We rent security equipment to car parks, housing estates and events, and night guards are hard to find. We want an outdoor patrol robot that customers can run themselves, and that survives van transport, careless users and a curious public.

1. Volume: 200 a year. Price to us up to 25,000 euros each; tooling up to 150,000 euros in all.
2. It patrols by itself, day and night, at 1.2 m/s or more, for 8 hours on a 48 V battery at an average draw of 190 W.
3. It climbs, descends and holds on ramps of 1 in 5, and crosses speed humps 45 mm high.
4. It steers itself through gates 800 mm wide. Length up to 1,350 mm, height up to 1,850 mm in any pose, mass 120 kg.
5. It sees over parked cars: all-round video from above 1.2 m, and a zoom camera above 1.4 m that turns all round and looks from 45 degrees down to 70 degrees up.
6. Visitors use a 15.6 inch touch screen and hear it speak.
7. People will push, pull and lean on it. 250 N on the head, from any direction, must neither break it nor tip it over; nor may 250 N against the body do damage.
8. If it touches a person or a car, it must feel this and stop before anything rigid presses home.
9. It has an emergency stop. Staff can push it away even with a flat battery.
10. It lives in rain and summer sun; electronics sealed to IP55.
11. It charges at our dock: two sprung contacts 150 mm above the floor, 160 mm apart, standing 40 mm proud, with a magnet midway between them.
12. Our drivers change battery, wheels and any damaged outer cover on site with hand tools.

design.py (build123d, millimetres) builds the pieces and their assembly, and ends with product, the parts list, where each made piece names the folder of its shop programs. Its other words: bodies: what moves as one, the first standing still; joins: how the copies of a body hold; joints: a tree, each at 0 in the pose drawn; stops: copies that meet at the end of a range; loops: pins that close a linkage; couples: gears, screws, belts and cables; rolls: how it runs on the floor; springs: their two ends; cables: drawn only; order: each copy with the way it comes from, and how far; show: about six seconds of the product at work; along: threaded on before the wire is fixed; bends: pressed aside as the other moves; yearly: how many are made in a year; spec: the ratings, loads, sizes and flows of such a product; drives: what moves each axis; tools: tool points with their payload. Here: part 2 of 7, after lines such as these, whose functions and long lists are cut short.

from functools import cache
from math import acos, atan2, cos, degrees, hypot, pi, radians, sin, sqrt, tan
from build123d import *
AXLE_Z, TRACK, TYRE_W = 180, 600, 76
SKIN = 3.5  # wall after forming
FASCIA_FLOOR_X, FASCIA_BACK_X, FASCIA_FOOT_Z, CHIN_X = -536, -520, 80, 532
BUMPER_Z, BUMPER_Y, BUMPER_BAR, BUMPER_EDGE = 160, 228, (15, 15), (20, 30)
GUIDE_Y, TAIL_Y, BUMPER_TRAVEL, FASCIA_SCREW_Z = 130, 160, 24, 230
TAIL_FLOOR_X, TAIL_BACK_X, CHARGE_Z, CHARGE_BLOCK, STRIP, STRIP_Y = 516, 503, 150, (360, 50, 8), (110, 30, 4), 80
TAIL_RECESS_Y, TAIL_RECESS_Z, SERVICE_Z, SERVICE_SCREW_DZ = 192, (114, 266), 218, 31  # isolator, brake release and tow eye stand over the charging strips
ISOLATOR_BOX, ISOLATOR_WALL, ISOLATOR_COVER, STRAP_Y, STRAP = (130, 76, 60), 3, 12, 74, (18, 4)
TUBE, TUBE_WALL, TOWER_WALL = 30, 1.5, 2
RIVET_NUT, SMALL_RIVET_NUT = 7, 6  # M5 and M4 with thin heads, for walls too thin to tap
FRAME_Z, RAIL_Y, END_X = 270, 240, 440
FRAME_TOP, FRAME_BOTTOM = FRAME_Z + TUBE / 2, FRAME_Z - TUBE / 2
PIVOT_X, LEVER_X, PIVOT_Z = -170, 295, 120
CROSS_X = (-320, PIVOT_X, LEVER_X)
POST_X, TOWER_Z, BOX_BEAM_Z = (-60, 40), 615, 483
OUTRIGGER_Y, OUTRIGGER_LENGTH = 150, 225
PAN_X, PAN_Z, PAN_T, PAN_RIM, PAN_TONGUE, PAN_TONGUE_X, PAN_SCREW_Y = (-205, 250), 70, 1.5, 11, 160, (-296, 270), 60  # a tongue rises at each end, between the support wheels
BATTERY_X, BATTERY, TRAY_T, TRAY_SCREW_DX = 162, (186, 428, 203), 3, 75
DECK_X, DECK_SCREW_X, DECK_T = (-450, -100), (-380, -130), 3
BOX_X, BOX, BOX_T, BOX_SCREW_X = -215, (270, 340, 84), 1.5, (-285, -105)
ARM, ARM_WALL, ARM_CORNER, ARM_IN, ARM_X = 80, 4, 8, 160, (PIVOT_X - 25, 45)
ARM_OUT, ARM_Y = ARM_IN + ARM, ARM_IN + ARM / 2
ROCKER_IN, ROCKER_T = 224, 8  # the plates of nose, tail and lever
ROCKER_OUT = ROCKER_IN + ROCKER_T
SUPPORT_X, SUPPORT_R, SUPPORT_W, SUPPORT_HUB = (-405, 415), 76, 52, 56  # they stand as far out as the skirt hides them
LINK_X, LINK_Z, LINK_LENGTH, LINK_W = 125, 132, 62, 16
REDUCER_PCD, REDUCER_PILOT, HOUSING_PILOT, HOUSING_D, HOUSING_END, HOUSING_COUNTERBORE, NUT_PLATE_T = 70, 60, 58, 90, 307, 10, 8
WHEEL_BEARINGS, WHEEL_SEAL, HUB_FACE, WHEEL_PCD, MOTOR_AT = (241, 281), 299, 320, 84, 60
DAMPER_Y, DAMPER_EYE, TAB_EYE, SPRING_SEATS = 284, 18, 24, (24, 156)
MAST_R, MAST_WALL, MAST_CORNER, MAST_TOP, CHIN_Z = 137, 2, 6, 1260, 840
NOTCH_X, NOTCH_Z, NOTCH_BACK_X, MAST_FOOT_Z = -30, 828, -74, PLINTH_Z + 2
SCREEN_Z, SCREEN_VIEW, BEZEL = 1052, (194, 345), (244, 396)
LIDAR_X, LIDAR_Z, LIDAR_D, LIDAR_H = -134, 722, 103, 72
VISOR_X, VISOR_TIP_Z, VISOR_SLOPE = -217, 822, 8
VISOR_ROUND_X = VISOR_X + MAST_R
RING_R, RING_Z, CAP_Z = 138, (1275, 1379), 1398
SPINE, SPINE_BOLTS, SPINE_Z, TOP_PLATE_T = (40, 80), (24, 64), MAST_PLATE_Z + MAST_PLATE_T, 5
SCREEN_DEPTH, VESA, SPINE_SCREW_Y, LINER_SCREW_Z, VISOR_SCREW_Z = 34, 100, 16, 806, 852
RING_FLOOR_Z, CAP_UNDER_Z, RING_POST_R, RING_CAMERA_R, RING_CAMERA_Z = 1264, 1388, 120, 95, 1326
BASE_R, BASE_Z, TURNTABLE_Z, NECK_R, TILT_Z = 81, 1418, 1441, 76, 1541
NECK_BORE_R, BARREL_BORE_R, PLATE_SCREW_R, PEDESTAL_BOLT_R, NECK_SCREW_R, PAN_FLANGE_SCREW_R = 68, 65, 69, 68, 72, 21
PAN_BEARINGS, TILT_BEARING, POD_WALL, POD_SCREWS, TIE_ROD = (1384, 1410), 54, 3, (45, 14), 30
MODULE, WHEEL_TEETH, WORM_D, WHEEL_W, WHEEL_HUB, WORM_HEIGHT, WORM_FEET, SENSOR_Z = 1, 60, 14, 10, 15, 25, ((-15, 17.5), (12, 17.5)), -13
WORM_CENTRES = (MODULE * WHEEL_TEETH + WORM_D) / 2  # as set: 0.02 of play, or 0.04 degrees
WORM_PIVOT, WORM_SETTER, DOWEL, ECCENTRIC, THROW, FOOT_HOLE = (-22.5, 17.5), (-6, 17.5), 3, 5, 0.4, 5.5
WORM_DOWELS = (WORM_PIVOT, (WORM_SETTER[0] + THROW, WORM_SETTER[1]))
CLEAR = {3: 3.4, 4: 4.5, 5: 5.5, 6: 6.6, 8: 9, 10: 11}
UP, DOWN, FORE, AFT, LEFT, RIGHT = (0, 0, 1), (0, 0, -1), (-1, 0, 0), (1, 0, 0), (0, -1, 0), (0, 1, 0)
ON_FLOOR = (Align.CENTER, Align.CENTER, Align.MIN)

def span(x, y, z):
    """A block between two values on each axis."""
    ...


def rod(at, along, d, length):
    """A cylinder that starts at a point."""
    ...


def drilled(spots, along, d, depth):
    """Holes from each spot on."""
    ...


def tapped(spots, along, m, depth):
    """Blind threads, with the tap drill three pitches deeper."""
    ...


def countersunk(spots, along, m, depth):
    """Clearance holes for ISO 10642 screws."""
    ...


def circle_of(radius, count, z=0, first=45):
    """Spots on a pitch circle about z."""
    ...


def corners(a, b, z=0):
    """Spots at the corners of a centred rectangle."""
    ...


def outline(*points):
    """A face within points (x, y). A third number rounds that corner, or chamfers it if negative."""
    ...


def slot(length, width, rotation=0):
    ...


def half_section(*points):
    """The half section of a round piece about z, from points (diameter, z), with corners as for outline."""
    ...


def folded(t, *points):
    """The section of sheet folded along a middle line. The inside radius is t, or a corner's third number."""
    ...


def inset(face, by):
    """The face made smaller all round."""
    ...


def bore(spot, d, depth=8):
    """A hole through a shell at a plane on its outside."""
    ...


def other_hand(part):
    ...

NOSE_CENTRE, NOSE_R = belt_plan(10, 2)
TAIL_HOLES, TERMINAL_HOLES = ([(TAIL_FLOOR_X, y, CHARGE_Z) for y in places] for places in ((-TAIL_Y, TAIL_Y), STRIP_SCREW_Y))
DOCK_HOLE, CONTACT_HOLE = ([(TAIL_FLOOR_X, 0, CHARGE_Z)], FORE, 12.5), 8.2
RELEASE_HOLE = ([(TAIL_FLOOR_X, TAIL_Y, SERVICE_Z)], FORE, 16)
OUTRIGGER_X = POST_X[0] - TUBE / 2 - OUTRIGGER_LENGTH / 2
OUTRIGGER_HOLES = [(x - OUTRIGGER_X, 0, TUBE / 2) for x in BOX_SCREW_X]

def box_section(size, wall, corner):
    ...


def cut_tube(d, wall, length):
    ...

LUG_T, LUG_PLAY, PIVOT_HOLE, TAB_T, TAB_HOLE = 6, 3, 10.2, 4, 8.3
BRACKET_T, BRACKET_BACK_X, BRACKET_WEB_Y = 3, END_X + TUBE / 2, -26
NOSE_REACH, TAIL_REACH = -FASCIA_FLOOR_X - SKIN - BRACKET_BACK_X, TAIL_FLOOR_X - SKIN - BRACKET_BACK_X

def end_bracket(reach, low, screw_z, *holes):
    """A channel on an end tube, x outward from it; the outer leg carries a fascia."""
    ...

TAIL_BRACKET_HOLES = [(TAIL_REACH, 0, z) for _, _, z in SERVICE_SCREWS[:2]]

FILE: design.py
def make_tail_bracket():  # cut away over the support wheel
    low, arch = CHARGE_Z - 12, 2 * SUPPORT_R + 40
    with BuildPart() as room:
        extrude(Plane.XZ * outline((0, low), (TAIL_REACH - 8, low), (8, arch), (0, arch)), 40, both=True)
    return end_bracket(TAIL_REACH, low, CHARGE_Z, room.part, *drilled(TAIL_BRACKET_HOLES, FORE, RIVET_NUT, BRACKET_T), rod((0, 0, SERVICE_Z), AFT, RELEASE_HOLE[2], TAIL_REACH))


STRAP_THREADS = [(0, dz, 0) for dz in (-SERVICE_SCREW_DZ, SERVICE_SCREW_DZ)]


def make_isolator_strap():  # welded behind the end tube; about the isolator's height
    (width, t), top = STRAP, FRAME_TOP - 8 - SERVICE_Z
    with BuildPart() as p:
        extrude(outline((-width / 2, -SERVICE_SCREW_DZ - 9, 4), (width / 2, -SERVICE_SCREW_DZ - 9, 4), (width / 2, top), (-width / 2, top)), t, dir=UP)
        add(drilled(STRAP_THREADS, UP, 5, t), mode=Mode.SUBTRACT)
    return p.part


# Bumper. Lidar and sonars slow the robot to 0.3 m/s near an obstacle. From there it stops in 33 on wet paving (60 ms, then 3 m/s2), within the travel and 10 of the edge's crush.
# The bar hangs on an upright pin in each guide rod, one of them in a slot. Struck near an end, it swings about the far pin, so the rods only slide and can't cock in their bushes.
BAR_R = NOSE_R + BUMPER_TRAVEL + 2
BAR_PAD_X = round(NOSE_CENTRE - sqrt(BAR_R**2 - (GUIDE_Y - 13) ** 2) - 0.5)
BUSH_X = FASCIA_FLOOR_X + SKIN
GUIDE_STEP, GUIDE_LENGTH = BUSH_X - 2 - BUMPER_TRAVEL - BAR_PAD_X, -BRACKET_BACK_X + 2 - BAR_PAD_X
BUMPER_SPRING = (2, 22, BUSH_X - 2 - BAR_PAD_X)  # wire, outside, fitted length
BUMPER_SPRING_COILS, BUMPER_PRELOAD = 9, 20  # 78 N in all, so the edge trips before the bar gives way
BAR_RELIEF, GUIDE_TIP, GUIDE_PIN, PIN_SLOT, TIP_SLOT = 7, (8, 10), (4, 14), (7, 4.2), (12, 8.2)  # at the bar's ends, for that swing; diameters and lengths; lengths and widths
GUIDE_PIN_X = BAR_PAD_X - GUIDE_TIP[1] / 2


def bar_back(y):
    return NOSE_CENTRE - sqrt(BAR_R**2 - y**2)


def bumper_blank():
    with BuildPart() as p:
        with BuildSketch():
            with Locations((NOSE_CENTRE, 0)):
                Circle(BAR_R + BUMPER_BAR[0])
                Circle(BAR_R, mode=Mode.SUBTRACT)
            Rectangle(700, 2 * BUMPER_Y - 6, align=(Align.MAX, Align.CENTER), mode=Mode.INTERSECT)
            for side in (-1, 1):
                with Locations((BAR_PAD_X, side * GUIDE_Y)):
                    Rectangle(30, 26, align=(Align.MIN, Align.CENTER), mode=Mode.SUBTRACT)
                start, end = (BAR_PAD_X + 2, side * (GUIDE_Y + 12)), (bar_back(BUMPER_Y) - BAR_RELIEF, side * BUMPER_Y)
                with BuildLine():
                    RadiusArc(start, end, side * BAR_R)
                    Polyline(end, (BUSH_X, end[1]), (BUSH_X, start[1]), start)
                make_face(mode=Mode.SUBTRACT)
        extrude(amount=BUMPER_BAR[1])
    return p.part


def tip_slots():
    """For the rods' tips, at the bar's front."""
    return [Plane.YZ.offset(BAR_PAD_X - BUMPER_BAR[0]) * Pos(y, BUMPER_BAR[1] / 2) * slot(*TIP_SLOT) for y in (-GUIDE_Y, GUIDE_Y)]


def pin_slot():
    return Pos(GUIDE_PIN_X, GUIDE_Y) * slot(*PIN_SLOT, 90)


def make_bumper_bar():
    with BuildPart() as p:
        add(bumper_blank())
        for face in tip_slots():
            extrude(face, BUMPER_BAR[0], dir=AFT, mode=Mode.SUBTRACT)
        extrude(pin_slot(), BUMPER_BAR[1], dir=UP, mode=Mode.SUBTRACT)
        add(rod((GUIDE_PIN_X, -GUIDE_Y, 0), UP, PIN_SLOT[1], BUMPER_BAR[1]), mode=Mode.SUBTRACT)
    return p.part


GUIDE_PIN_HOLE = (-GUIDE_TIP[0] / 2, 0, GUIDE_PIN_X - BAR_PAD_X)


def guide_rod_section():  # its shoulder stands clear of the swinging bar
    d, length = GUIDE_TIP
    return half_section((0, -length), (d, -length, -0.6), (d, 1.5), (16, 1.5, -0.5), (16, GUIDE_STEP, -0.5), (11.9, GUIDE_STEP), (11.9, GUIDE_LENGTH, -1), (0, GUIDE_LENGTH))


def make_guide_rod():
    with BuildPart() as p:
        revolve(guide_rod_section(), Axis.Z)
        add([*tapped([(0, 0, GUIDE_LENGTH)], DOWN, 6, 12), rod(GUIDE_PIN_HOLE, AFT, GUIDE_PIN[0], GUIDE_TIP[0])], mode=Mode.SUBTRACT)
    return p.part


def groove(inner, outer, z0, z1):
    """A ring between two diameters."""
    return rod((0, 0, z0), UP, outer, z1 - z0) - rod((0, 0, z0), UP, inner, z1 - z0)


GUIDE_BUSH_WAIST = (15.95, 16.6, 0, BRACKET_T + 0.2)


def guide_bush_section():  # barbed; its bore leaves the rods 0.5 for the welded brackets' spacing
    barb = GUIDE_BUSH_WAIST[1]
    return half_section((12.4, -2, -0.5), (24, -2), (24, 0), (barb, 0), (barb, 4), (15.4, 9), (12.4, 9, -0.5))


def make_guide_bush():
    with BuildPart() as p:
        revolve(guide_bush_section(), Axis.Z)
        add(groove(*GUIDE_BUSH_WAIST), mode=Mode.SUBTRACT)
    return p.part


def coil(wire, outer, length):
    with BuildPart() as p:
        Cylinder(outer / 2, length, align=ON_FLOOR)
        Cylinder(outer / 2 - wire, length, align=ON_FLOOR, mode=Mode.SUBTRACT)
    return p.part


def make_bumper_spring():
    return coil(*BUMPER_SPRING)


# Charging contacts
def make_charge_block():
    with BuildPart() as p:
        with BuildSketch():
            RectangleRounded(*CHARGE_BLOCK[:2], 5)
            for spots, d in ((TAIL_HOLES, 6), (TERMINAL_HOLES, CONTACT_HOLE), (DOCK_HOLE[0], DOCK_HOLE[2])):
                with Locations(*((y, 0) for _, y, _ in spots)):
                    Circle(d / 2, mode=Mode.SUBTRACT)
        extrude(amount=CHARGE_BLOCK[2])
    return p.part


CONTACT_SLEEVE, DOCK_SENSOR = (8, 1.5, CHARGE_BLOCK[2] + SKIN), 28  # tube, wall, length; length


def make_contact_sleeve():  # carries the current and the screw's whole force from strip to lug, past the plastics
    return cut_tube(*CONTACT_SLEEVE)


def make_ring_lug():
    with BuildPart() as p:
        add([groove(4.3, 12, 0, 1), span((4, 12), (-3, 3), (0, 1)), rod((11, 0, 3.4), AFT, 6.6, 11)])
    return p.part


STRIP_HOLES = [(x, 0, STRIP[2]) for x in (-35, 35)]


def make_charge_strip():
    with BuildPart() as p:
        with BuildSketch():
            RectangleRounded(*STRIP[:2], 4)
        extrude(amount=STRIP[2])
        add(countersunk(STRIP_HOLES, DOWN, 4, STRIP[2]), mode=Mode.SUBTRACT)
    return p.part


# Drive. Its pieces lie about the axle, z outward from the robot's middle.
ARM_BOLTS = circle_of(REDUCER_PCD / 2, 4)
at_z = lambda spots, z: [(x, y, z) for x, y, *_ in spots]


def make_swing_arm():
    with BuildPart() as p:
        extrude(Plane.YZ.offset(ARM_X[0]) * Pos(0, ARM_IN + ARM / 2) * box_section(ARM, ARM_WALL, ARM_CORNER), ARM_X[1] - ARM_X[0])
        add([rod((0, 0, ARM_IN), UP, REDUCER_PILOT, ARM_WALL), *drilled(at_z(ARM_BOLTS, ARM_IN), UP, CLEAR[6], ARM_WALL)], mode=Mode.SUBTRACT)
        add([rod((0, 0, ARM_OUT), DOWN, HOUSING_PILOT, ARM_WALL), *drilled(at_z(ARM_BOLTS, ARM_OUT), DOWN, CLEAR[8], ARM_WALL)], mode=Mode.SUBTRACT)
    return p.part


PIVOT_BLOCK, PIVOT_BORE = 2 * (AXLE_Z - ARM / 2 - PIVOT_Z), 22
NIPPLE_SPOT = (-PIVOT_BLOCK / 2, 0, ARM_IN + ARM / 2)
ARM_CAP_T, AXLE_BOSS, LINK_BOSS = 3, 17, 14  # the bosses' radii


def make_pivot_block():  # welded under the arm, and through the lever; about the pivot, z outward
    with BuildPart() as p:
        with BuildSketch(Plane.XY.offset(ARM_IN)):
            Rectangle(PIVOT_BLOCK, PIVOT_BLOCK)
            Circle(PIVOT_BORE / 2, mode=Mode.SUBTRACT)
        extrude(amount=ARM)
        add(rod(NIPPLE_SPOT, AFT, 6, PIVOT_BLOCK / 2), mode=Mode.SUBTRACT)
    return p.part


def make_arm_cap():  # closes the arm's front end and carries the nose
    with BuildPart() as p:
        with BuildSketch():
            RectangleRounded(ARM, ARM, ARM_CORNER)
        extrude(amount=ARM_CAP_T)
    return p.part


NOSE_AXLE, LEVER_AXLE = ((x - pivot, SUPPORT_R - PIVOT_Z, 0) for x, pivot in zip(SUPPORT_X, (PIVOT_X, LEVER_X)))
TAIL_EYE, LEVER_EYE = (LINK_X - PIVOT_X, LINK_Z - PIVOT_Z, 0), (LINK_X - LEVER_X, LINK_Z + LINK_LENGTH - PIVOT_Z, 0)
NOSE_WINDOWS = ((-62, 0, 35), (-110, -12, 25), (-150, -23, 16))  # x, y and diameter


def boss_end(spot, radius, way):
    """The corners of a plate's rounded end beyond a hole, from its lower edge to its upper one."""
    x, y, _ = spot
    return [(x - way * 6, y - radius), (x + way * radius, y - radius, radius - 1), (x + way * radius, y + radius, radius - 1), (x - way * 6, y + radius)]


def make_rocker_nose():  # welded to the pivot block and the arm's cap; about the pivot
    b, cap = PIVOT_BLOCK / 2, ARM_X[0] - ARM_CAP_T - PIVOT_X
    with BuildPart() as p:
        extrude(outline(*boss_end(NOSE_AXLE, AXLE_BOSS, -1), (cap, 48), (cap, b), (-b, b), (-b, -b), (10, -b), (10, -b - 9, 4), (cap, -b - 9, 60)), ROCKER_T, dir=UP)
        add([rod(NOSE_AXLE, UP, PIVOT_HOLE, ROCKER_T), *(rod((x, y, 0), UP, d, ROCKER_T) for x, y, d in NOSE_WINDOWS)], mode=Mode.SUBTRACT)
    return p.part


def make_rocker_tail():  # welded under the arm's rear end; about the pivot
    b, end = PIVOT_BLOCK / 2, ARM_X[1] - PIVOT_X
    with BuildPart() as p:
        extrude(outline((end - 80, b), (end - 80, b - 10), (end, -13, 60), *boss_end(TAIL_EYE, LINK_BOSS, 1), (end + 50, b)), ROCKER_T, dir=UP)
        add(rod(TAIL_EYE, UP, 8, ROCKER_T), mode=Mode.SUBTRACT)
    return p.part


def make_rear_lever():  # about its pivot
    with BuildPart() as p:
        with BuildSketch():
            add(outline((-46, -4, 30), (-30, -30, 10), (20, -30), *boss_end(LEVER_AXLE, AXLE_BOSS, 1), (30, 31, 20), (-30, 42), *boss_end(LEVER_EYE, LINK_BOSS, -1)[::-1]))
            Rectangle(PIVOT_BLOCK + 0.2, PIVOT_BLOCK + 0.2, mode=Mode.SUBTRACT)
        extrude(amount=ROCKER_T)
        add([rod(LEVER_AXLE, UP, PIVOT_HOLE, ROCKER_T), rod(LEVER_EYE, UP, 8, ROCKER_T)], mode=Mode.SUBTRACT)
    return p.part


TAB_GAP, DAMPER_JOURNAL = DAMPER_EYE / 2 + 0.3, 16
DAMPER_SLEEVE_END = DAMPER_Y + TAB_GAP


def damper_sleeve_section():  # clamped on the rear axle bolt; the damper's lower eye turns on it
    step, d = DAMPER_Y - TAB_GAP, DAMPER_JOURNAL - 0.06
    return half_section((PIVOT_HOLE, ROCKER_OUT, -0.5), (24, ROCKER_OUT, -0.3), (24, step, -0.5), (d, step), (d, DAMPER_SLEEVE_END, -0.5), (PIVOT_HOLE, DAMPER_SLEEVE_END, -0.5))


def make_damper_sleeve():
    with BuildPart() as p:
        revolve(damper_sleeve_section(), Axis.Z)
    return p.part


def make_arm_plug():  # z outward from the arm's rear end
    with BuildPart() as p:
        with BuildSketch():
            RectangleRounded(ARM, ARM, ARM_CORNER)
        extrude(amount=2)
        extrude(box_section(ARM - 2 * ARM_WALL, 2, ARM_CORNER - ARM_WALL), 6, dir=DOWN)
    return p.part


def make_nut_plate():  # inside the arm, for the housing's screws
    with BuildPart() as p:
        with BuildSketch():
            RectangleRounded(76, ARM - 2 * ARM_CORNER, 4)
            Circle(HOUSING_PILOT / 2, mode=Mode.SUBTRACT)
            with Locations(*ARM_BOLTS):
                Circle(8 / 2, mode=Mode.SUBTRACT)
        extrude(amount=NUT_PLATE_T)
    return p.part


def pivot_bush_section():  # its flange leaves 0.5 to the welded lug; an O-ring round it keeps the grease in and the spray out
    flange, seat = 0.5 - LUG_PLAY, PIVOT_BORE + 0.07
    return half_section((16.1, flange, -0.5), (30, flange), (30, 0), (seat, 0), (seat, 14, -0.5), (16.1, 14, -0.5))


def make_pivot_bush():
    with BuildPart() as p:
        revolve(pivot_bush_section(), Axis.Z)
    return p.part


WHEEL_BEARING_SEAT = 52.02  # 6205, H7: the outer rings slide in, and lie between shoulder and circlip
WHEEL_CLIP_GROOVE = (51, 55, WHEEL_BEARINGS[1] + 15, WHEEL_BEARINGS[1] + 17.15)  # DIN 472


def bearing_housing_section():
    pilot, start = HOUSING_PILOT - 0.05, ARM_OUT - 4
    return half_section((46, start), (pilot, start, -0.5), (pilot, ARM_OUT), (HOUSING_D, ARM_OUT, -0.5), (HOUSING_D, HOUSING_END, -1), (WHEEL_BEARING_SEAT, HOUSING_END, -0.8), (WHEEL_BEARING_SEAT, WHEEL_BEARINGS[0]), (46, WHEEL_BEARINGS[0]))


def make_bearing_housing():
    with BuildPart() as p:
        revolve(bearing_housing_section(), Axis.Z)
        add(groove(*WHEEL_CLIP_GROOVE), mode=Mode.SUBTRACT)
        add(drilled(at_z(ARM_BOLTS, HOUSING_END), DOWN, CLEAR[8], HOUSING_END - ARM_OUT), mode=Mode.SUBTRACT)
        add(drilled(at_z(ARM_BOLTS, HOUSING_END), DOWN, 14, HOUSING_COUNTERBORE), mode=Mode.SUBTRACT)
    return p.part


SHAFT_ENDS, SHAFT_COLLAR, SHAFT_KEYS, SHAFT_KEY = (204, 324), 234, (219, 310), (8, 7, 22)  # DIN 6885 A


def wheel_shaft_section():  # the bearing seats are k6, drawn at their nominal size
    a, b = SHAFT_ENDS
    return half_section((0, a), (25, a, -1), (25, SHAFT_COLLAR), (32, SHAFT_COLLAR, -0.5), (32, WHEEL_BEARINGS[0], -0.5), (25, WHEEL_BEARINGS[0]), (25, b, -1), (0, b))


def key_seat(d, z, key):
    """The pocket for a round-ended key on the +x side of a shaft."""
    with BuildPart() as p:
        with BuildSketch(Plane.YZ.offset(d / 2 - (key[1] + 1) / 2)):
            with Locations((0, z)):
                SlotOverall(key[2], key[0], rotation=90)
        extrude(amount=key[1])
    return p.part


def make_wheel_shaft():
    with BuildPart() as p:
        revolve(wheel_shaft_section(), Axis.Z)
        add([key_seat(25, z, SHAFT_KEY) for z in SHAFT_KEYS], mode=Mode.SUBTRACT)
        add(tapped([(0, 0, SHAFT_ENDS[1])], DOWN, 10, 22), mode=Mode.SUBTRACT)
    return p.part


def sleeve_section(bore_d, outer, length):
    return half_section((bore_d, 0, -0.5), (outer, 0, -0.3), (outer, length, -0.3), (bore_d, length, -0.5))


def sleeve(*sizes):
    with BuildPart() as p:
        revolve(sleeve_section(*sizes), Axis.Z)
    return p.part


BEARING_SPACER = (25.1, 32, WHEEL_BEARINGS[1] - WHEEL_BEARINGS[0] - 15)


def make_bearing_spacer():
    return sleeve(*BEARING_SPACER)


PIVOT_SLEEVE = (PIVOT_HOLE, 16, ARM + 2 * LUG_PLAY)


def make_pivot_sleeve():  # the journal of rocker and lever, clamped between both lugs
    return sleeve(*PIVOT_SLEEVE)


HUB_ENDS, HUB_KEYWAY = (WHEEL_BEARINGS[1] + 16, HUB_FACE + 6), 15.8
HUB_BOLTS = circle_of(WHEEL_PCD / 2, 4, HUB_FACE)


def wheel_hub_section():
    a, b = HUB_ENDS
    return half_section((25, a, -0.5), (40, a, -1), (40, HUB_FACE - 12), (106, HUB_FACE - 12, -1), (106, HUB_FACE, -1), (49.9, HUB_FACE), (49.9, b, -1), (25, b, -0.5))


def make_wheel_hub():
    with BuildPart() as p:
        revolve(wheel_hub_section(), Axis.Z)
        add([span((0, HUB_KEYWAY), (-4, 4), HUB_ENDS), *drilled(HUB_BOLTS, DOWN, 8, 12)], mode=Mode.SUBTRACT)
    return p.part


def make_end_washer():
    with BuildPart() as p:
        with BuildSketch():
            Circle(20)
            Circle(CLEAR[10] / 2, mode=Mode.SUBTRACT)
        extrude(amount=5)
    return p.part


WHEEL_SPRING = (4.5, 44, SPRING_SEATS[1] - SPRING_SEATS[0])  # wire, outside, fitted length
WHEEL_SPRING_COILS, WHEEL_PRELOAD = 12, 32  # 5.6 N/mm: it hands the drive unit's own weight on to the support wheels, and still presses on a crest


def make_wheel_spring():
    return coil(*WHEEL_SPRING)


# Trays
PAN_SCREWS = [(x, side * PAN_SCREW_Y, FRAME_BOTTOM - PAN_T) for x in CROSS_X[::2] for side in (-1, 1)]


def make_belly_pan():
    (front, rear), t, top, y = PAN_TONGUE_X, PAN_T, FRAME_BOTTOM - PAN_T / 2, RAIL_Y + 16
    with BuildPart() as p:
        extrude(Plane.XZ * folded(t, (front - 36, top), (front, top), (front, PAN_Z), (rear, PAN_Z), (rear, top), (rear + 36, top)), PAN_TONGUE / 2, both=True)
        extrude(Plane.YZ.offset(PAN_X[0]) * folded(t, (-y, PAN_Z + PAN_RIM), (-y, PAN_Z), (y, PAN_Z), (y, PAN_Z + PAN_RIM)), PAN_X[1] - PAN_X[0], dir=AFT)
        add(drilled(PAN_SCREWS, UP, CLEAR[5], t), mode=Mode.SUBTRACT)
        add(drilled([(x, dy, PAN_Z - t) for x in (PAN_X[0] + 30, 0) for dy in (-200, 0, 200)], UP, 10, 2 * t), mode=Mode.SUBTRACT)
    return p.part


TRAY_TOP, BATTERY_PAD = FRAME_TOP + TRAY_T, (26, 400, 3)
TRAY_Z = TRAY_TOP - 2 - BATTERY[2]  # the bar squeezes the foam pad to 2


def make_battery_pad():
    with BuildPart() as p:
        Box(*BATTERY_PAD, align=ON_FLOOR)
    return p.part


def make_battery_tray():
    t, (length, width, _) = TRAY_T, BATTERY
    x, y, floor, top = length / 2 + 2, width / 2 + 4, TRAY_Z - t / 2, TRAY_TOP - t / 2
    with BuildPart() as p:
        extrude(Plane.YZ * folded(t, (-RAIL_Y - 13, top), (-y, top), (-y, floor), (y, floor), (y, top), (RAIL_Y + 13, top)), x - 7, both=True)
        extrude(Plane.XZ * folded(t, (-x, floor + 30), (-x, floor), (x, floor), (x, floor + 30)), y - 40, both=True)
        add(drilled([(dx, dy, top - t) for dx in (-TRAY_SCREW_DX, 0, TRAY_SCREW_DX) for dy in (-RAIL_Y, RAIL_Y)], UP, CLEAR[5], 2 * t), mode=Mode.SUBTRACT)
    return p.part


# Bought units on the deck and in the computer box: middle, size, and the spacing of the M4 threads underneath
DRIVERS, DRIVER, DRIVER_HOLES = [(-152, -135), (-152, 135)], (86, 150, 46), (76, 120)
CONVERTERS, CONVERTER, CONVERTER_HOLES = [(-412, y) for y in (-140, 140, 0)], (70, 100, 32), (0, 76)
DIN_X, DIN_LENGTH, DIN_HOLES, SWITCH_BOX = -260, 220, (0, 200), (124, 230, 136)
COMPUTER_AT, COMPUTER, COMPUTER_HOLES = (-55, 0), (150, 128, 52), (120, 100)
ROUTER_AT, SWITCH_AT, ROUTER, SWITCH, NETWORK_HOLES = (-75, -104), (-75, 104), (110, 66, 36), (110, 66, 50), (80, 0)
IMU_AT, IMU, IMU_HOLES = (100, 78), (36, 36, 20), (22, 0)
CONTROLLER_AT, CONTROLLER, CONTROLLER_HOLES = (100, -35), (60, 170, 2), (50, 160)
FAN_Z, FAN, FAN_DEPTH, FAN_HOLES = 36, 50, 15, 40
SOCKET_PITCH, SOCKET_ROW = 18, 14
LID_SCREW_IN, LID_SCREW_DOWN = 45, 9

# The leads enter the boxes with their plugs on, through open windows. Slit grommets are then laid round them, and a split frame clamps the grommets and shuts the window.
ENTRY_Z, SWITCH_ENTRY_Z, BOX_ENTRY_Y, GROMMET, ENTRY_WINDOW, ENTRY_FRAME = 44, 97, 65, 20, 24, (18, 38, 17)  # the frame's ends, height and depth
FLANK_LEADS = {"lamp": 3, "front sonars": 2.5, "rear sonars": 2.5, "beacons": 4}
GROMMETS = {  # each frame's grommets from left to right, with the diameters of their leads
    "Left": [{"left aerial": 3, "right aerial": 3, "supply": 5}, {f"left {name}": d for name, d in FLANK_LEADS.items()}, {"5 V": 3, "status": 4, "head": 5}, {"left speaker": 3, "right speaker": 3, "left bus": 3, "right bus": 3}],
    "Right": [{f"right {name}": d for name, d in FLANK_LEADS.items()}, {"screen": 6, "computer": 5}, {"ranger": 3, "battery": 3, "network 0": 3.5, "network 3": 3.5}, {f"network {k}": 3.5 for k in (4, 5, 1, 2)}],
    "Rear": [{"fused": 6}, {"plus": 7}, {"left plus": 5, "right plus": 5}, {"minus": 7}, {"left minus": 5, "right minus": 5}, {"left brake": 4, "right brake": 4}, {"stop": 4, "start": 4, "push": 4, "relay": 4}],
    "Front": [{"to 24 V": 5, "to 12 V": 5, "to 5 V": 5}, *[{}] * 5, {"24 V": 4, "edge": 4}],
}
BOX_Z, LID_GASKET, LID_GAP = BOX_BEAM_Z + TUBE / 2, 3, 2


def feet(at, holes):
    """Where a unit's screws stand: four corners, or two in a line."""
    a, b = holes
    spots = corners(a, b) if a > 0 and b > 0 else [(-a / 2, -b / 2, 0), (a / 2, b / 2, 0)]
    return [(at[0] + x, at[1] + y, 0) for x, y, _ in spots]


DECK_FEET = [spot for places, holes in ((DRIVERS, DRIVER_HOLES), (CONVERTERS, CONVERTER_HOLES)) for at in places for spot in feet(at, holes)]
DIN_FEET = feet((DIN_X, 0), DIN_HOLES)
DECK_SCREWS = [(x, y, 0) for x in DECK_SCREW_X for y in (-RAIL_Y, RAIL_Y)]
BOX_FEET = [*feet(COMPUTER_AT, COMPUTER_HOLES), *feet(ROUTER_AT, NETWORK_HOLES), *feet(SWITCH_AT, NETWORK_HOLES), *feet(IMU_AT, IMU_HOLES)]
BOX_SCREWS = [(x + OUTRIGGER_X - BOX_X, y, 0) for x, _, _ in OUTRIGGER_HOLES for y in (-OUTRIGGER_Y, OUTRIGGER_Y)]


def lid_screws(size):
    length, width, height = size
    return [(i * length / 2, j * (width / 2 - LID_SCREW_IN), height - LID_SCREW_DOWN) for i in (-1, 1) for j in (-1, 1)]


def entry_wall(size, end, y, z):
    """A plane on the outside of a box's front (-1) or rear (1) wall: x to the right, z outward."""
    return Plane((end * size[0] / 2, y, z), x_dir=RIGHT, z_dir=(end, 0, 0))


ENTRY_WALLS = {"Left": entry_wall(BOX, 1, -BOX_ENTRY_Y, ENTRY_Z), "Right": entry_wall(BOX, 1, BOX_ENTRY_Y, ENTRY_Z), "Rear": entry_wall(SWITCH_BOX, 1, 3, SWITCH_ENTRY_Z), "Front": entry_wall(SWITCH_BOX, -1, -3, SWITCH_ENTRY_Z)}


def entry_screws(entry):
    return [(side * GROMMET * (len(GROMMETS[entry]) + 1) / 2, 0, 0) for side in (-1, 1)]


def entry_leads(entry):
    """Each lead's spot in its frame, and its diameter."""
    grommets, q = GROMMETS[entry], GROMMET / 4
    places = lambda count: {1: [(0, 0)], 2: [(-q, 0), (q, 0)]}.get(count, [(-q, -q), (q, -q), (-q, q), (q, q)])
    return {name: ((GROMMET * (k - (len(grommets) - 1) / 2) + x, y, 0), d) for k, leads in enumerate(grommets) for (name, d), (x, y) in zip(leads.items(), places(len(leads)))}


def make_deck():
    with BuildPart() as p:
        with BuildSketch():
            with Locations((sum(DECK_X) / 2, 0)):
                RectangleRounded(DECK_X[1] - DECK_X[0], 2 * RAIL_Y + 24, 8)
            with Locations((DECK_X[1] - 42, 0)):
                RectangleRounded(56, 90, 15, mode=Mode.SUBTRACT)
            for spots, d in ((DECK_FEET, CLEAR[4]), (DIN_FEET, RIVET_NUT), (DECK_SCREWS, CLEAR[5])):
                with Locations(*spots):
                    Circle(d / 2, mode=Mode.SUBTRACT)
        extrude(amount=DECK_T)
    return p.part


LID_PIN = (3, 6.5)  # the switch box's lid hooks on two of them at the rear, so that only its front screws need a driver


def sheet_box(size, rear_hole, *entries):  # the slits at its corners are filled with sealant, which is left undrawn
    t, (length, width, height) = BOX_T, size
    x, y = (length - t) / 2, (width - t) / 2
    with BuildPart() as p:
        extrude(Plane.XZ * folded(t, (-x, height), (-x, t / 2), (x, t / 2), (x, height)), y - 4, both=True)
        extrude(Plane.YZ * folded(t, (-y, height), (-y, t / 2), (y, t / 2), (y, height)), x - 4, both=True)
        add([*drilled(lid_screws(size)[:2], AFT, CLINCH_NUTS[3][0], t), *drilled(lid_screws(size)[2:], FORE, rear_hole, t)], mode=Mode.SUBTRACT)
        for entry in entries:
            with BuildSketch(ENTRY_WALLS[entry]):
                RectangleRounded(GROMMET * len(GROMMETS[entry]), ENTRY_WINDOW, 2)
                with Locations(*entry_screws(entry)):
                    Circle(CLINCH_NUTS[4][0] / 2)
            extrude(amount=-t, mode=Mode.SUBTRACT)
    return p.part


def make_computer_box():
    width = BOX[1]
    with BuildPart() as p:
        add(sheet_box(BOX, CLINCH_NUTS[3][0], "Left", "Right"))
        for spots, d in ((BOX_FEET, CLEAR[4]), (BOX_SCREWS, CLEAR[5]), (feet(CONTROLLER_AT, CONTROLLER_HOLES), 4.2)):
            add(drilled(spots, UP, d, BOX_T), mode=Mode.SUBTRACT)
        add([rod((0, -width, FAN_Z), RIGHT, FAN - 4, 2 * width), *drilled([(dx, -width, FAN_Z + dz) for dx, dz, _ in corners(FAN_HOLES, FAN_HOLES)], RIGHT, CLEAR[3], 2 * width)], mode=Mode.SUBTRACT)
    return p.part


def make_switch_box():  # round the rail's devices; the rail's screws hold it on the deck
    with BuildPart() as p:
        add(sheet_box(SWITCH_BOX, LID_PIN[0], "Rear", "Front"))
        add(drilled(feet((0, 0), DIN_HOLES), UP, CLEAR[5], BOX_T), mode=Mode.SUBTRACT)
    return p.part


def box_lid(size, rear_play=0):
    t, (length, width, height) = BOX_T, size
    x, top = (length + t) / 2 + 0.3, height + LID_GAP + t / 2
    with BuildPart() as p:
        extrude(Plane.XZ * folded(t, (-x, height - 18), (-x, top), (x + rear_play, top), (x + rear_play, height - 18)), width / 2 + 2, both=True)
        add(drilled([(-length, *spot[1:]) for spot in lid_screws(size)[:2]], AFT, CLEAR[3], 2 * length), mode=Mode.SUBTRACT)
    return p.part


def make_computer_lid():
    return box_lid(BOX)


def make_switch_lid():
    return box_lid(SWITCH_BOX, rear_play=1.7)


def flat_frame(outer, inner, thickness):
    """A gasket between two outlines."""
    with BuildPart() as p:
        with BuildSketch():
            add(outer)
            add(inner, mode=Mode.SUBTRACT)
        extrude(amount=thickness)
    return p.part


def box_gasket(size):
    return flat_frame(RectangleRounded(size[0], size[1] + 2, 2), RectangleRounded(size[0] - 14, size[1] - 14, 4), LID_GASKET)


def make_lid_gasket():
    return box_gasket(BOX)


def make_switch_gasket():
    return box_gasket(SWITCH_BOX)


# Mast
SPINE_TOP = MAST_TOP - TOP_PLATE_T
SCREEN_X = -MAST_R + MAST_WALL + 1
SPINE_FRONT_HOLES = [(-SPINE[0] / 2, y, z) for y in (-SPINE_SCREW_Y, SPINE_SCREW_Y) for z in (LINER_SCREW_Z, VISOR_SCREW_Z)]
LIDAR_SCREW_Z = (658, 696)
SPINE_SIDE_HOLES = [(0, -SPINE[1] / 2, z) for z in (*LIDAR_SCREW_Z, SCREEN_Z - VESA / 2, SCREEN_Z + VESA / 2)]
SPINE_CABLE_HOLE = (-SPINE[0] / 2, 0, 930)
SPINE_WALL, SPINE_PORT = 3, 15


def spine_room():
    """The corners of the spine's hollow, between its four screw ports."""
    a, b = SPINE[0] / 2, SPINE[1] / 2
    quarter = [(a - SPINE_WALL, b - SPINE_PORT, 1), (a - SPINE_PORT, b - SPINE_PORT, 3), (a - SPINE_PORT, b - SPINE_WALL, 1)]
    half = [*quarter, *((-x, y, r) for x, y, r in quarter[::-1])]
    return [*half, *((x, -y, r) for x, y, r in half[::-1])]


def make_spine():
    with BuildPart() as p:
        with BuildSketch(Plane.XY.offset(SPINE_Z)):
            RectangleRounded(*SPINE, 2)
            add(outline(*spine_room()), mode=Mode.SUBTRACT)
            with Locations(*corners(*SPINE_BOLTS)):
                Circle(6.8 / 2, mode=Mode.SUBTRACT)
        extrude(amount=SPINE_TOP - SPINE_Z)
        add([*drilled(corners(*SPINE_BOLTS, SPINE_Z), UP, 8, 24), *drilled(corners(*SPINE_BOLTS, SPINE_TOP), DOWN, 8, 24)], mode=Mode.SUBTRACT)
        add([*drilled(SPINE_FRONT_HOLES, AFT, RIVET_NUT, 5), rod(SPINE_CABLE_HOLE, AFT, 20, 5)], mode=Mode.SUBTRACT)
        add([*drilled(SPINE_SIDE_HOLES, RIGHT, RIVET_NUT, 5), *drilled([(x, -y, z) for x, y, z in SPINE_SIDE_HOLES], LEFT, RIVET_NUT, 5)], mode=Mode.SUBTRACT)
    return p.part


def mast_plan(inside=0):
    """The mast's D section, or that much smaller."""
    with BuildSketch(mode=Mode.PRIVATE) as s:
        Circle(MAST_R - inside)
        Rectangle(MAST_R - inside, 2 * (MAST_R - inside), align=(Align.MAX, Align.CENTER))
        fillet(s.vertices().group_by(Axis.X)[0], MAST_CORNER - inside)
    return s.sketch


# Plugged holes in the mast's back, through which a long driver reaches the screen's four screws
SCREEN_PORT = 16
SCREEN_PORTS = [Plane((x, y, SCREEN_Z + z), z_dir=(x, y, 0)) for y, z, _ in corners(VESA, VESA) for x in [sqrt(MAST_R**2 - y**2)]]


def make_left_mast_half():
    with BuildPart() as p:
        with BuildSketch(Plane.XY.offset(MAST_FOOT_Z)):
            add(mast_plan())
            add(mast_plan(MAST_WALL), mode=Mode.SUBTRACT)
            with Locations((0, -0.05)):  # the seams are welded and dressed flush
                Rectangle(400, 200, align=(Align.CENTER, Align.MIN), mode=Mode.SUBTRACT)
        extrude(amount=MAST_TOP - MAST_FOOT_Z)
        add(span((-200, NOTCH_X), (-200, 200), (700, CHIN_Z)), mode=Mode.SUBTRACT)
        with BuildSketch(Plane.YZ.offset(-MAST_R)):
            with Locations((0, SCREEN_Z)):
                RectangleRounded(*BEZEL, 4)
        extrude(amount=MAST_WALL, mode=Mode.SUBTRACT)
        add([bore(port, SCREEN_PORT) for port in SCREEN_PORTS[:2]], mode=Mode.SUBTRACT)
    return p.part


def make_right_mast_half():
    return other_hand(make_left_mast_half())


def spine_cutouts():
    with BuildSketch(mode=Mode.PRIVATE) as s:
        Circle(15)
        with Locations(*corners(*SPINE_BOLTS)):
            Circle(CLEAR[8] / 2)
    return s.sketch


def make_mast_top():
    with BuildPart() as p:
        with BuildSketch():
            add(mast_plan(MAST_WALL + 0.1))
            add(spine_cutouts(), mode=Mode.SUBTRACT)
        extrude(amount=TOP_PLATE_T)
    return p.part


def bezel_outline(grown=0):
    return RectangleRounded(BEZEL[0] - 4 + 2 * grown, BEZEL[1] - 4 + 2 * grown, 2 + grown, mode=Mode.PRIVATE)

def make_bezel_seal():  # foam tape 3 thick, squeezed to 2 in the mast's opening
    return flat_frame(bezel_outline(3), bezel_outline(), 3)


def make_screen_bezel():
    with BuildPart() as p:
        with BuildSketch():
            add(bezel_outline())
            RectangleRounded(SCREEN_VIEW[0] + 0.6, SCREEN_VIEW[1] + 0.6, 0.5, mode=Mode.SUBTRACT)
        extrude(amount=3)
    return p.part


def make_screen_bracket():  # for the right side, about the screen's height
    t, back, side = 2, SCREEN_X + SCREEN_DEPTH, SPINE[1] / 2
    with BuildPart() as p:
        extrude(folded(t, (back + t / 2, VESA / 2 + 12), (back + t / 2, side + t / 2), (14, side + t / 2)), VESA / 2 + 12, both=True)
        add(drilled([(back, VESA / 2, z) for z in (-VESA / 2, VESA / 2)], AFT, CLEAR[4], t), mode=Mode.SUBTRACT)  # VESA 100
        add(drilled([(0, side, z) for z in (-VESA / 2, VESA / 2)], RIGHT, CLEAR[5], t), mode=Mode.SUBTRACT)
    return p.part


LIDAR_DOWELS = [(LIDAR_X + dx, 0, LIDAR_Z) for dx in (-16, 16)]
LIDAR_BRACKET_T = 3


def make_lidar_bracket():  # a saddle whose two cheeks are screwed to the sides of the spine
    t, (low, high), front, back = LIDAR_BRACKET_T, (LIDAR_SCREW_Z[0] - 12, LIDAR_SCREW_Z[1] + 12), LIDAR_X - 24, LIDAR_X + 24
    y, top = (SPINE[1] + t) / 2, LIDAR_Z - t / 2
    with BuildPart() as p:
        extrude(Plane.YZ.offset(front) * folded(t, (-y, low), (-y, top), (y, top), (y, low)), 14 - front, dir=AFT)
        extrude(Plane.XZ * outline((front, LIDAR_Z), (back, LIDAR_Z), (back, high, 4), (14, high, 5), (14, low, 5), (-60, low), (front, high - 12)), SPINE[1], both=True, mode=Mode.INTERSECT)
        add(drilled([(0, -SPINE[1], z) for z in LIDAR_SCREW_Z], RIGHT, CLEAR[5], 2 * SPINE[1]), mode=Mode.SUBTRACT)
        add([rod((LIDAR_X, 0, LIDAR_Z), DOWN, CLEAR[6], t), *drilled(LIDAR_DOWELS, DOWN, 4, t)], mode=Mode.SUBTRACT)
    return p.part


VISOR = Plane((NOTCH_X, 0, NOTCH_Z), x_dir=(cos(radians(VISOR_SLOPE)), 0, sin(radians(VISOR_SLOPE))), z_dir=(-sin(radians(VISOR_SLOPE)), 0, cos(radians(VISOR_SLOPE))))
VISOR_WALL, VISOR_PLATE_T, VISOR_BOSSES = 3, 3, [(x, side * y, 0) for x, y in ((-168, 40), (-30, 118)) for side in (-1, 1)]
NOTCH_LINER_T = 1.5
NOTCH_SCREWS = [(NOTCH_BACK_X, y, LINER_SCREW_Z) for y in (-SPINE_SCREW_Y, SPINE_SCREW_Y)]
NOTCH_SPACER = (10, 2, -SPINE[0] / 2 - NOTCH_BACK_X - NOTCH_LINER_T)  # tube, wall, length


def visor_under(x):
    """Height of the visor's underside."""
    return NOTCH_Z + (x - NOTCH_X) * tan(radians(VISOR_SLOPE))


def visor_plan(inside, back=10):
    """The visor's outline in the plane of its underside, or that much smaller."""
    with BuildSketch(mode=Mode.PRIVATE) as s:
        with Locations((VISOR_ROUND_X - NOTCH_X, 0)):
            Circle(MAST_R - inside)
            Rectangle(200, 400, align=(Align.MIN, Align.CENTER), mode=Mode.SUBTRACT)
            Rectangle(NOTCH_X - VISOR_ROUND_X + back, 2 * (MAST_R - inside), align=(Align.MIN, Align.CENTER))
    return s.sketch


def visor_side(wall, back):
    """What lies under the visor's top, or that much lower, from a back edge forward."""
    top = CHIN_Z - 0.3 - wall
    side = outline((back, 780), (back, top), (-MAST_R, top), (VISOR_X - 10, VISOR_TIP_Z - 2 - wall), (VISOR_X - 10, 780))
    return VISOR.to_local_coords(extrude(Plane.XZ * side, 170, both=True, mode=Mode.PRIVATE))


def visor_body(wall=0):
    """With wall, the room under the shell, which is open behind."""
    with BuildPart() as p:
        extrude(Plane.XY.offset(-wall) * visor_plan(wall), 45, dir=UP, taper=1.5)
        add(visor_side(wall, NOTCH_X - 0.3 + wall), mode=Mode.INTERSECT)
    return p.part


def make_visor():  # z square to its underside
    room = visor_body(VISOR_WALL)
    front, back, wide = MAST_WALL + 1.4 - MAST_R, NOTCH_X - 6, MAST_R - MAST_WALL - 0.3
    lips = [outline((x0, y0), (x1, y0), (x1, y1), (x0, y1)) for x0, x1, y0, y1 in ((front, front + 2, -110, 110), (VISOR_ROUND_X, back, wide - 2, wide), (VISOR_ROUND_X, back, -wide, 2 - wide))]
    with BuildPart() as p:
        add(visor_body())
        add(room, mode=Mode.SUBTRACT)
        # Lips inside the mast housing, and screw bosses
        for lip in lips:
            loft([VISOR.to_local_coords(Pos(-h * tan(radians(VISOR_SLOPE)), 0, CHIN_Z - 1 + h) * inset(lip, h / 40)) for h in (0, 6)], ruled=True)
        for spot in VISOR_BOSSES:
            add(Pos(spot) * round_part((2.3, VISOR_PLATE_T), (6, VISOR_PLATE_T), (7, 33), (1.7, 33), (2.3, VISOR_PLATE_T + 7)) & room)
    return p.part


def make_visor_plate():  # closes the visor from below and carries it on the spine
    t, face = VISOR_PLATE_T, -SPINE[0] / 2
    middle = lambda x: (x, visor_under(x) + t / 2 / cos(radians(VISOR_SLOPE)))
    with BuildPart() as p:
        extrude(Plane.XZ * folded(t, middle(VISOR_X - 5), middle(face - t / 2), (face - t / 2, VISOR_SCREW_Z + 8)), MAST_R, both=True)
        add(extrude(VISOR.offset(-1) * visor_plan(VISOR_WALL + 0.4, -2), t + 2, dir=VISOR.z_dir, mode=Mode.PRIVATE) + span((NOTCH_X - 10, 0), (-28, 28), (800, 900)), mode=Mode.INTERSECT)
        add(drilled([(face, y, VISOR_SCREW_Z) for y in (-SPINE_SCREW_Y, SPINE_SCREW_Y)], FORE, CLEAR[5], t), mode=Mode.SUBTRACT)
        add(drilled(map(VISOR.from_local_coords, VISOR_BOSSES), VISOR.z_dir, CLEAR[3], t), mode=Mode.SUBTRACT)
    return p.part


def make_notch_liner():
    t, edge = NOTCH_LINER_T, MAST_R - MAST_WALL - 1
    with BuildPart() as p:
        plan = folded(t, (NOTCH_X + 1, -edge), (NOTCH_BACK_X + t / 2, -25, 12), (NOTCH_BACK_X + t / 2, 25, 12), (NOTCH_X + 1, edge))
        extrude(Plane.XY.offset(MAST_FOOT_Z) * plan, 100, dir=UP)
        extrude(Plane.XZ * outline((0, visor_under(0) - 0.5), (-100, visor_under(-100) - 0.5), (-100, 900), (0, 900)), 150, both=True, mode=Mode.SUBTRACT)
        add(drilled(NOTCH_SCREWS, AFT, CLEAR[5], t), mode=Mode.SUBTRACT)
    return p.part


def make_notch_spacer():
    return cut_tube(*NOTCH_SPACER)


# Camera ring
RING_WALL, GASKET, GASKET_SQUEEZED = 3, 3, 2.4
RING_POSTS = circle_of(RING_POST_R, 4)
RING_SPIGOT = 2 * (RING_R - RING_WALL) - 2.5
PEDESTAL_BOLTS = circle_of(PEDESTAL_BOLT_R, 4, first=0)
PAN_WORM = Plane((0, -WORM_CENTRES, CAP_UNDER_Z - WORM_HEIGHT), x_dir=AFT, z_dir=DOWN)
TILT_WORM = Plane((WORM_CENTRES, 0, TILT_Z), x_dir=UP, z_dir=RIGHT)
HANGER_SCREWS = [(x, 52, CAP_UNDER_Z) for x in (-12, 12)]
CAP_THREADS = [*(tuple(PAN_WORM.from_local_coords((x, y, -WORM_HEIGHT))) for x, y in WORM_FEET), *HANGER_SCREWS]
CAP_DOWELS, TILT_LIP_DOWELS = ([tuple(unit.from_local_coords((x, y, -WORM_HEIGHT))) for x, y in WORM_DOWELS] for unit in (PAN_WORM, TILT_WORM))
HEAD_BOARD, HEAD_BOARD_HOLES, HEAD_BOARD_OPENING = (110, 110, 1.6), (98, 98), 36

# O-rings by their bore. Cord 2 lies in face grooves, cord 1.5 round spigots and screws; all are squeezed 23%
COLLAR_RING, PEDESTAL_RING, HUB_RING, FACE_CORD, FACE_GROOVE = 88, 148, 40, 2, (2.5, 1.55)
POST_RING, PLATE_RING, NECK_RING, FINE_CORD, FINE_GROOVE = 6, 127, 133, 1.5, (2, 1.15)
POST_RECESS = 9.2


def face_groove(ring, z, way):
    """The groove for an O-ring in a face at z; way is 1 if the metal lies above."""
    (width, depth), middle = FACE_GROOVE, ring + FACE_CORD
    return groove(middle - width, middle + width, *sorted((z, z + way * depth)))


def spigot_groove(bore_d, z):
    """Diameters and ends of the groove for an O-ring, about z on a spigot."""
    width, depth = FINE_GROOVE
    return bore_d - 2 * depth, bore_d, z - width / 2, z + width / 2


def ring_collar_section():
    d, inner = 2 * RING_R + 2, RING_SPIGOT - 8
    return half_section((30, MAST_TOP, -1), (d, MAST_TOP, -1), (d, RING_Z[0], -0.5), (RING_SPIGOT, RING_Z[0]), (RING_SPIGOT, RING_Z[0] + 5, -1), (inner, RING_Z[0] + 5, -0.5), (inner, RING_FLOOR_Z), (30, RING_FLOOR_Z, -1))


def make_ring_collar():
    with BuildPart() as p:
        revolve(ring_collar_section(), Axis.Z)
        add([*drilled(corners(*SPINE_BOLTS, MAST_TOP), UP, CLEAR[8], 5), *countersunk(at_z(RING_POSTS, MAST_TOP), UP, 5, 5), face_groove(COLLAR_RING, MAST_TOP, 1)], mode=Mode.SUBTRACT)
    return p.part


def ring_cap_section():
    d, inner = 2 * RING_R + 2, RING_SPIGOT - 8
    return half_section((56, CAP_UNDER_Z, -0.5), (inner, CAP_UNDER_Z), (inner, RING_Z[1] - 5, -0.5), (RING_SPIGOT, RING_Z[1] - 5, -1), (RING_SPIGOT, RING_Z[1]), (d, RING_Z[1], -0.5), (d, CAP_Z, 11), (56, CAP_Z, -0.8))


def make_ring_cap():
    with BuildPart() as p:
        revolve(ring_cap_section(), Axis.Z)
        add([*drilled(at_z(PEDESTAL_BOLTS, CAP_UNDER_Z), UP, CLEAR[6], 10), *drilled(CAP_THREADS, UP, 4, 10), *drilled(CAP_DOWELS, UP, DOWEL, 10)], mode=Mode.SUBTRACT)
        add(countersunk(at_z(RING_POSTS, CAP_Z), DOWN, 5, 10), mode=Mode.SUBTRACT)
    return p.part


WINDOW_HEIGHT = RING_Z[1] - RING_Z[0] - 2 * GASKET_SQUEEZED


def make_ring_window():
    return coil(RING_WALL, 2 * RING_R, WINDOW_HEIGHT)


def make_ring_gasket():  # it centres on the spigot, and is wider than the window's play
    return coil(RING_R + 0.5 - RING_SPIGOT / 2, 2 * RING_R + 1, GASKET)


RING_POST_LENGTH = CAP_UNDER_Z - RING_FLOOR_Z


def make_ring_post():
    with BuildPart() as p:
        Cylinder(6, RING_POST_LENGTH, align=ON_FLOOR)
        add([*tapped([(0, 0, 0)], UP, 5, 12), *tapped([(0, 0, RING_POST_LENGTH)], DOWN, 5, 12)], mode=Mode.SUBTRACT)
        add([rod((0, 0, 0), UP, POST_RECESS, FINE_GROOVE[1]), rod((0, 0, RING_POST_LENGTH), DOWN, POST_RECESS, FINE_GROOVE[1])], mode=Mode.SUBTRACT)
    return p.part


RING_CAMERA_HOLES = 28


def make_camera_carrier():
    t, z = 2, RING_CAMERA_Z - RING_FLOOR_Z
    r = RING_CAMERA_R - t / 2
    with BuildPart() as p:
        for plane in (Plane.XZ, Plane.YZ):
            extrude(plane * folded(t, (-r, z + 22), (-r, t / 2), (r, t / 2), (r, z + 22)), 22, both=True)
        with BuildSketch():
            RectangleRounded(HEAD_BOARD[0] + 6, HEAD_BOARD[1] + 6, 6)
        extrude(amount=t)
        extrude(spine_cutouts(), t, dir=UP, mode=Mode.SUBTRACT)
        add(drilled(corners(*HEAD_BOARD_HOLES), UP, 4.2, t), mode=Mode.SUBTRACT)
        for plane in (Plane.XZ, Plane.YZ):
            with BuildSketch(plane):
                with Locations((0, z)):
                    Circle(6)
                with Locations((-RING_CAMERA_HOLES / 2, z), (RING_CAMERA_HOLES / 2, z)):
                    Circle(CLEAR[3] / 2)
            extrude(amount=RING_CAMERA_R, both=True, mode=Mode.SUBTRACT)
    return p.part


def bare_board(size, holes, d=3.2, opening=0):
    with BuildPart() as p:
        with BuildSketch():
            RectangleRounded(*size[:2], 2)
            with Locations(*holes):
                Circle(d / 2, mode=Mode.SUBTRACT)
            if opening:
                Circle(opening / 2, mode=Mode.SUBTRACT)
        extrude(amount=size[2])
    return p.part


def make_head_board():
    return bare_board(HEAD_BOARD, corners(*HEAD_BOARD_HOLES), opening=HEAD_BOARD_OPENING)


def make_controller_board():
    return bare_board(CONTROLLER, corners(*CONTROLLER_HOLES))


# Head: pan joint. Its round pieces lie about the pan axis at their true height.
HEAD_KEY, HEAD_KEYWAY = (6, 6, 18), 12.8  # DIN 6885 A
PAN_CLIP_GROOVE = (41, 44.5, PAN_BEARINGS[1] + 12, PAN_BEARINGS[1] + 13.85)  # DIN 472
PAN_SEAL, BOSS_TOP, WEB_Z = PAN_BEARINGS[1] + 15, TURNTABLE_Z - 8, TURNTABLE_Z - 7
PAN_WHEEL_Z = CAP_UNDER_Z - WORM_HEIGHT
PAN_NUT_Z = PAN_WHEEL_Z - WHEEL_W / 2
PAN_SHAFT_END = PAN_NUT_Z - 10
NECK_SCREWS, PAN_FLANGE_SCREWS = circle_of(NECK_SCREW_R, 4), circle_of(PAN_FLANGE_SCREW_R, 4)
TILT_POST_X, TILT_POST_T, TILT_POST_LIP, TILT_POST_Z = (14.5, 47, 58.5), 15, 6, (TILT_Z - 28, TILT_Z + 19)
TILT_POST_SCREWS, TILT_POST_DOWELS = ([(x, -WORM_HEIGHT - TILT_POST_T / 2, TURNTABLE_Z) for x in places] for places in ((26, 36), (18, 43.5)))
NECK_Z, SPIGOT = TURNTABLE_Z - 2, 5
NECK_GROOVE = spigot_groove(2 * NECK_BORE_R, NECK_Z + SPIGOT / 2)


def pedestal_section():
    low, d = PAN_BEARINGS[0] - 3, 2 * BASE_R
    return half_section((37, low), (49, low, -0.5), (49, CAP_UNDER_Z + 1), (55.95, CAP_UNDER_Z + 1, -0.8), (55.95, CAP_Z), (d, CAP_Z, -0.5), (d, BASE_Z, 2), (54, BASE_Z), (54, BOSS_TOP, -0.5), (41.98, BOSS_TOP, -0.8), (41.98, PAN_BEARINGS[0]), (37, PAN_BEARINGS[0]))


def make_pedestal():
    with BuildPart() as p:
        revolve(pedestal_section(), Axis.Z)
        add([groove(*PAN_CLIP_GROOVE), face_groove(PEDESTAL_RING, CAP_Z, 1), *tapped(at_z(PEDESTAL_BOLTS, CAP_Z), UP, 6, 12)], mode=Mode.SUBTRACT)
    return p.part


def turntable_section():
    low, spigot = BASE_Z + 1, 2 * NECK_BORE_R - 0.1
    return half_section((30, WEB_Z, -0.3), (153, WEB_Z), (153, low), (2 * BASE_R - 1, low, -0.5), (2 * BASE_R - 1, TURNTABLE_Z - 10, 12), (2 * NECK_R + 1, NECK_Z), (spigot, NECK_Z),
                        (spigot, NECK_Z + SPIGOT, -0.5), (127, NECK_Z + SPIGOT), (127, TURNTABLE_Z), (30, TURNTABLE_Z, -0.8))


def make_turntable():
    with BuildPart() as p:
        revolve(turntable_section(), Axis.Z)
        add([groove(*NECK_GROOVE), *drilled(at_z(PAN_FLANGE_SCREWS, TURNTABLE_Z), DOWN, 4, 7), *drilled(TILT_POST_SCREWS, DOWN, CLEAR[5], 7)], mode=Mode.SUBTRACT)
        add([*drilled(at_z(NECK_SCREWS, WEB_Z), UP, CLEAR[4], 5), *drilled(TILT_POST_DOWELS, DOWN, DOWEL, 7)], mode=Mode.SUBTRACT)
    return p.part


PAN_KEY_Z, PAN_RELIEF = PAN_NUT_Z + 13, (18.4, 20, PAN_NUT_Z - 1, PAN_NUT_Z + 1)


def pan_shaft_section():
    top, seat = TURNTABLE_Z + 5, PAN_BEARINGS[1] + 12
    return half_section((10, PAN_SHAFT_END, -0.3), (20, PAN_SHAFT_END, -0.8), (20, seat), (26, seat), (26, seat + 1), (29.97, seat + 1, -1), (29.97, TURNTABLE_Z), (52, TURNTABLE_Z), (52, top, -0.5), (10, top, -1))


def make_pan_shaft():
    with BuildPart() as p:
        revolve(pan_shaft_section(), Axis.Z)
        add([groove(*PAN_RELIEF), key_seat(20, PAN_KEY_Z, HEAD_KEY)], mode=Mode.SUBTRACT)
        add(drilled(at_z(PAN_FLANGE_SCREWS, TURNTABLE_Z), UP, CLEAR[4], 5), mode=Mode.SUBTRACT)
    return p.part


PAN_SLEEVE = (20.1, 26, PAN_BEARINGS[1] - PAN_BEARINGS[0] - 12)
TILT_SLEEVE = (20.1, 26, TILT_BEARING - WHEEL_W / 2 - WHEEL_HUB)


def make_pan_sleeve():
    return sleeve(*PAN_SLEEVE)


def make_tilt_sleeve():
    return sleeve(*TILT_SLEEVE)


SLIP_RING_Z, HANGER_T = PAN_SHAFT_END - 6, 3
# The rotor alone carries the slip ring. Three shoulder screws only keep its stator from turning: the flange floats 0.75 sideways and 1.25 up and down.
SLIP_FLANGE, SLIP_FLANGE_HOLE, SHOULDER_SCREW = (-6.5, -4), 5.5, (4, 5)
HANGER_SHELF_Z = SLIP_RING_Z + (sum(SLIP_FLANGE) + SHOULDER_SCREW[1]) / 2
SLIP_RING_SCREWS = circle_of(17.5, 3, HANGER_SHELF_Z, first=30)
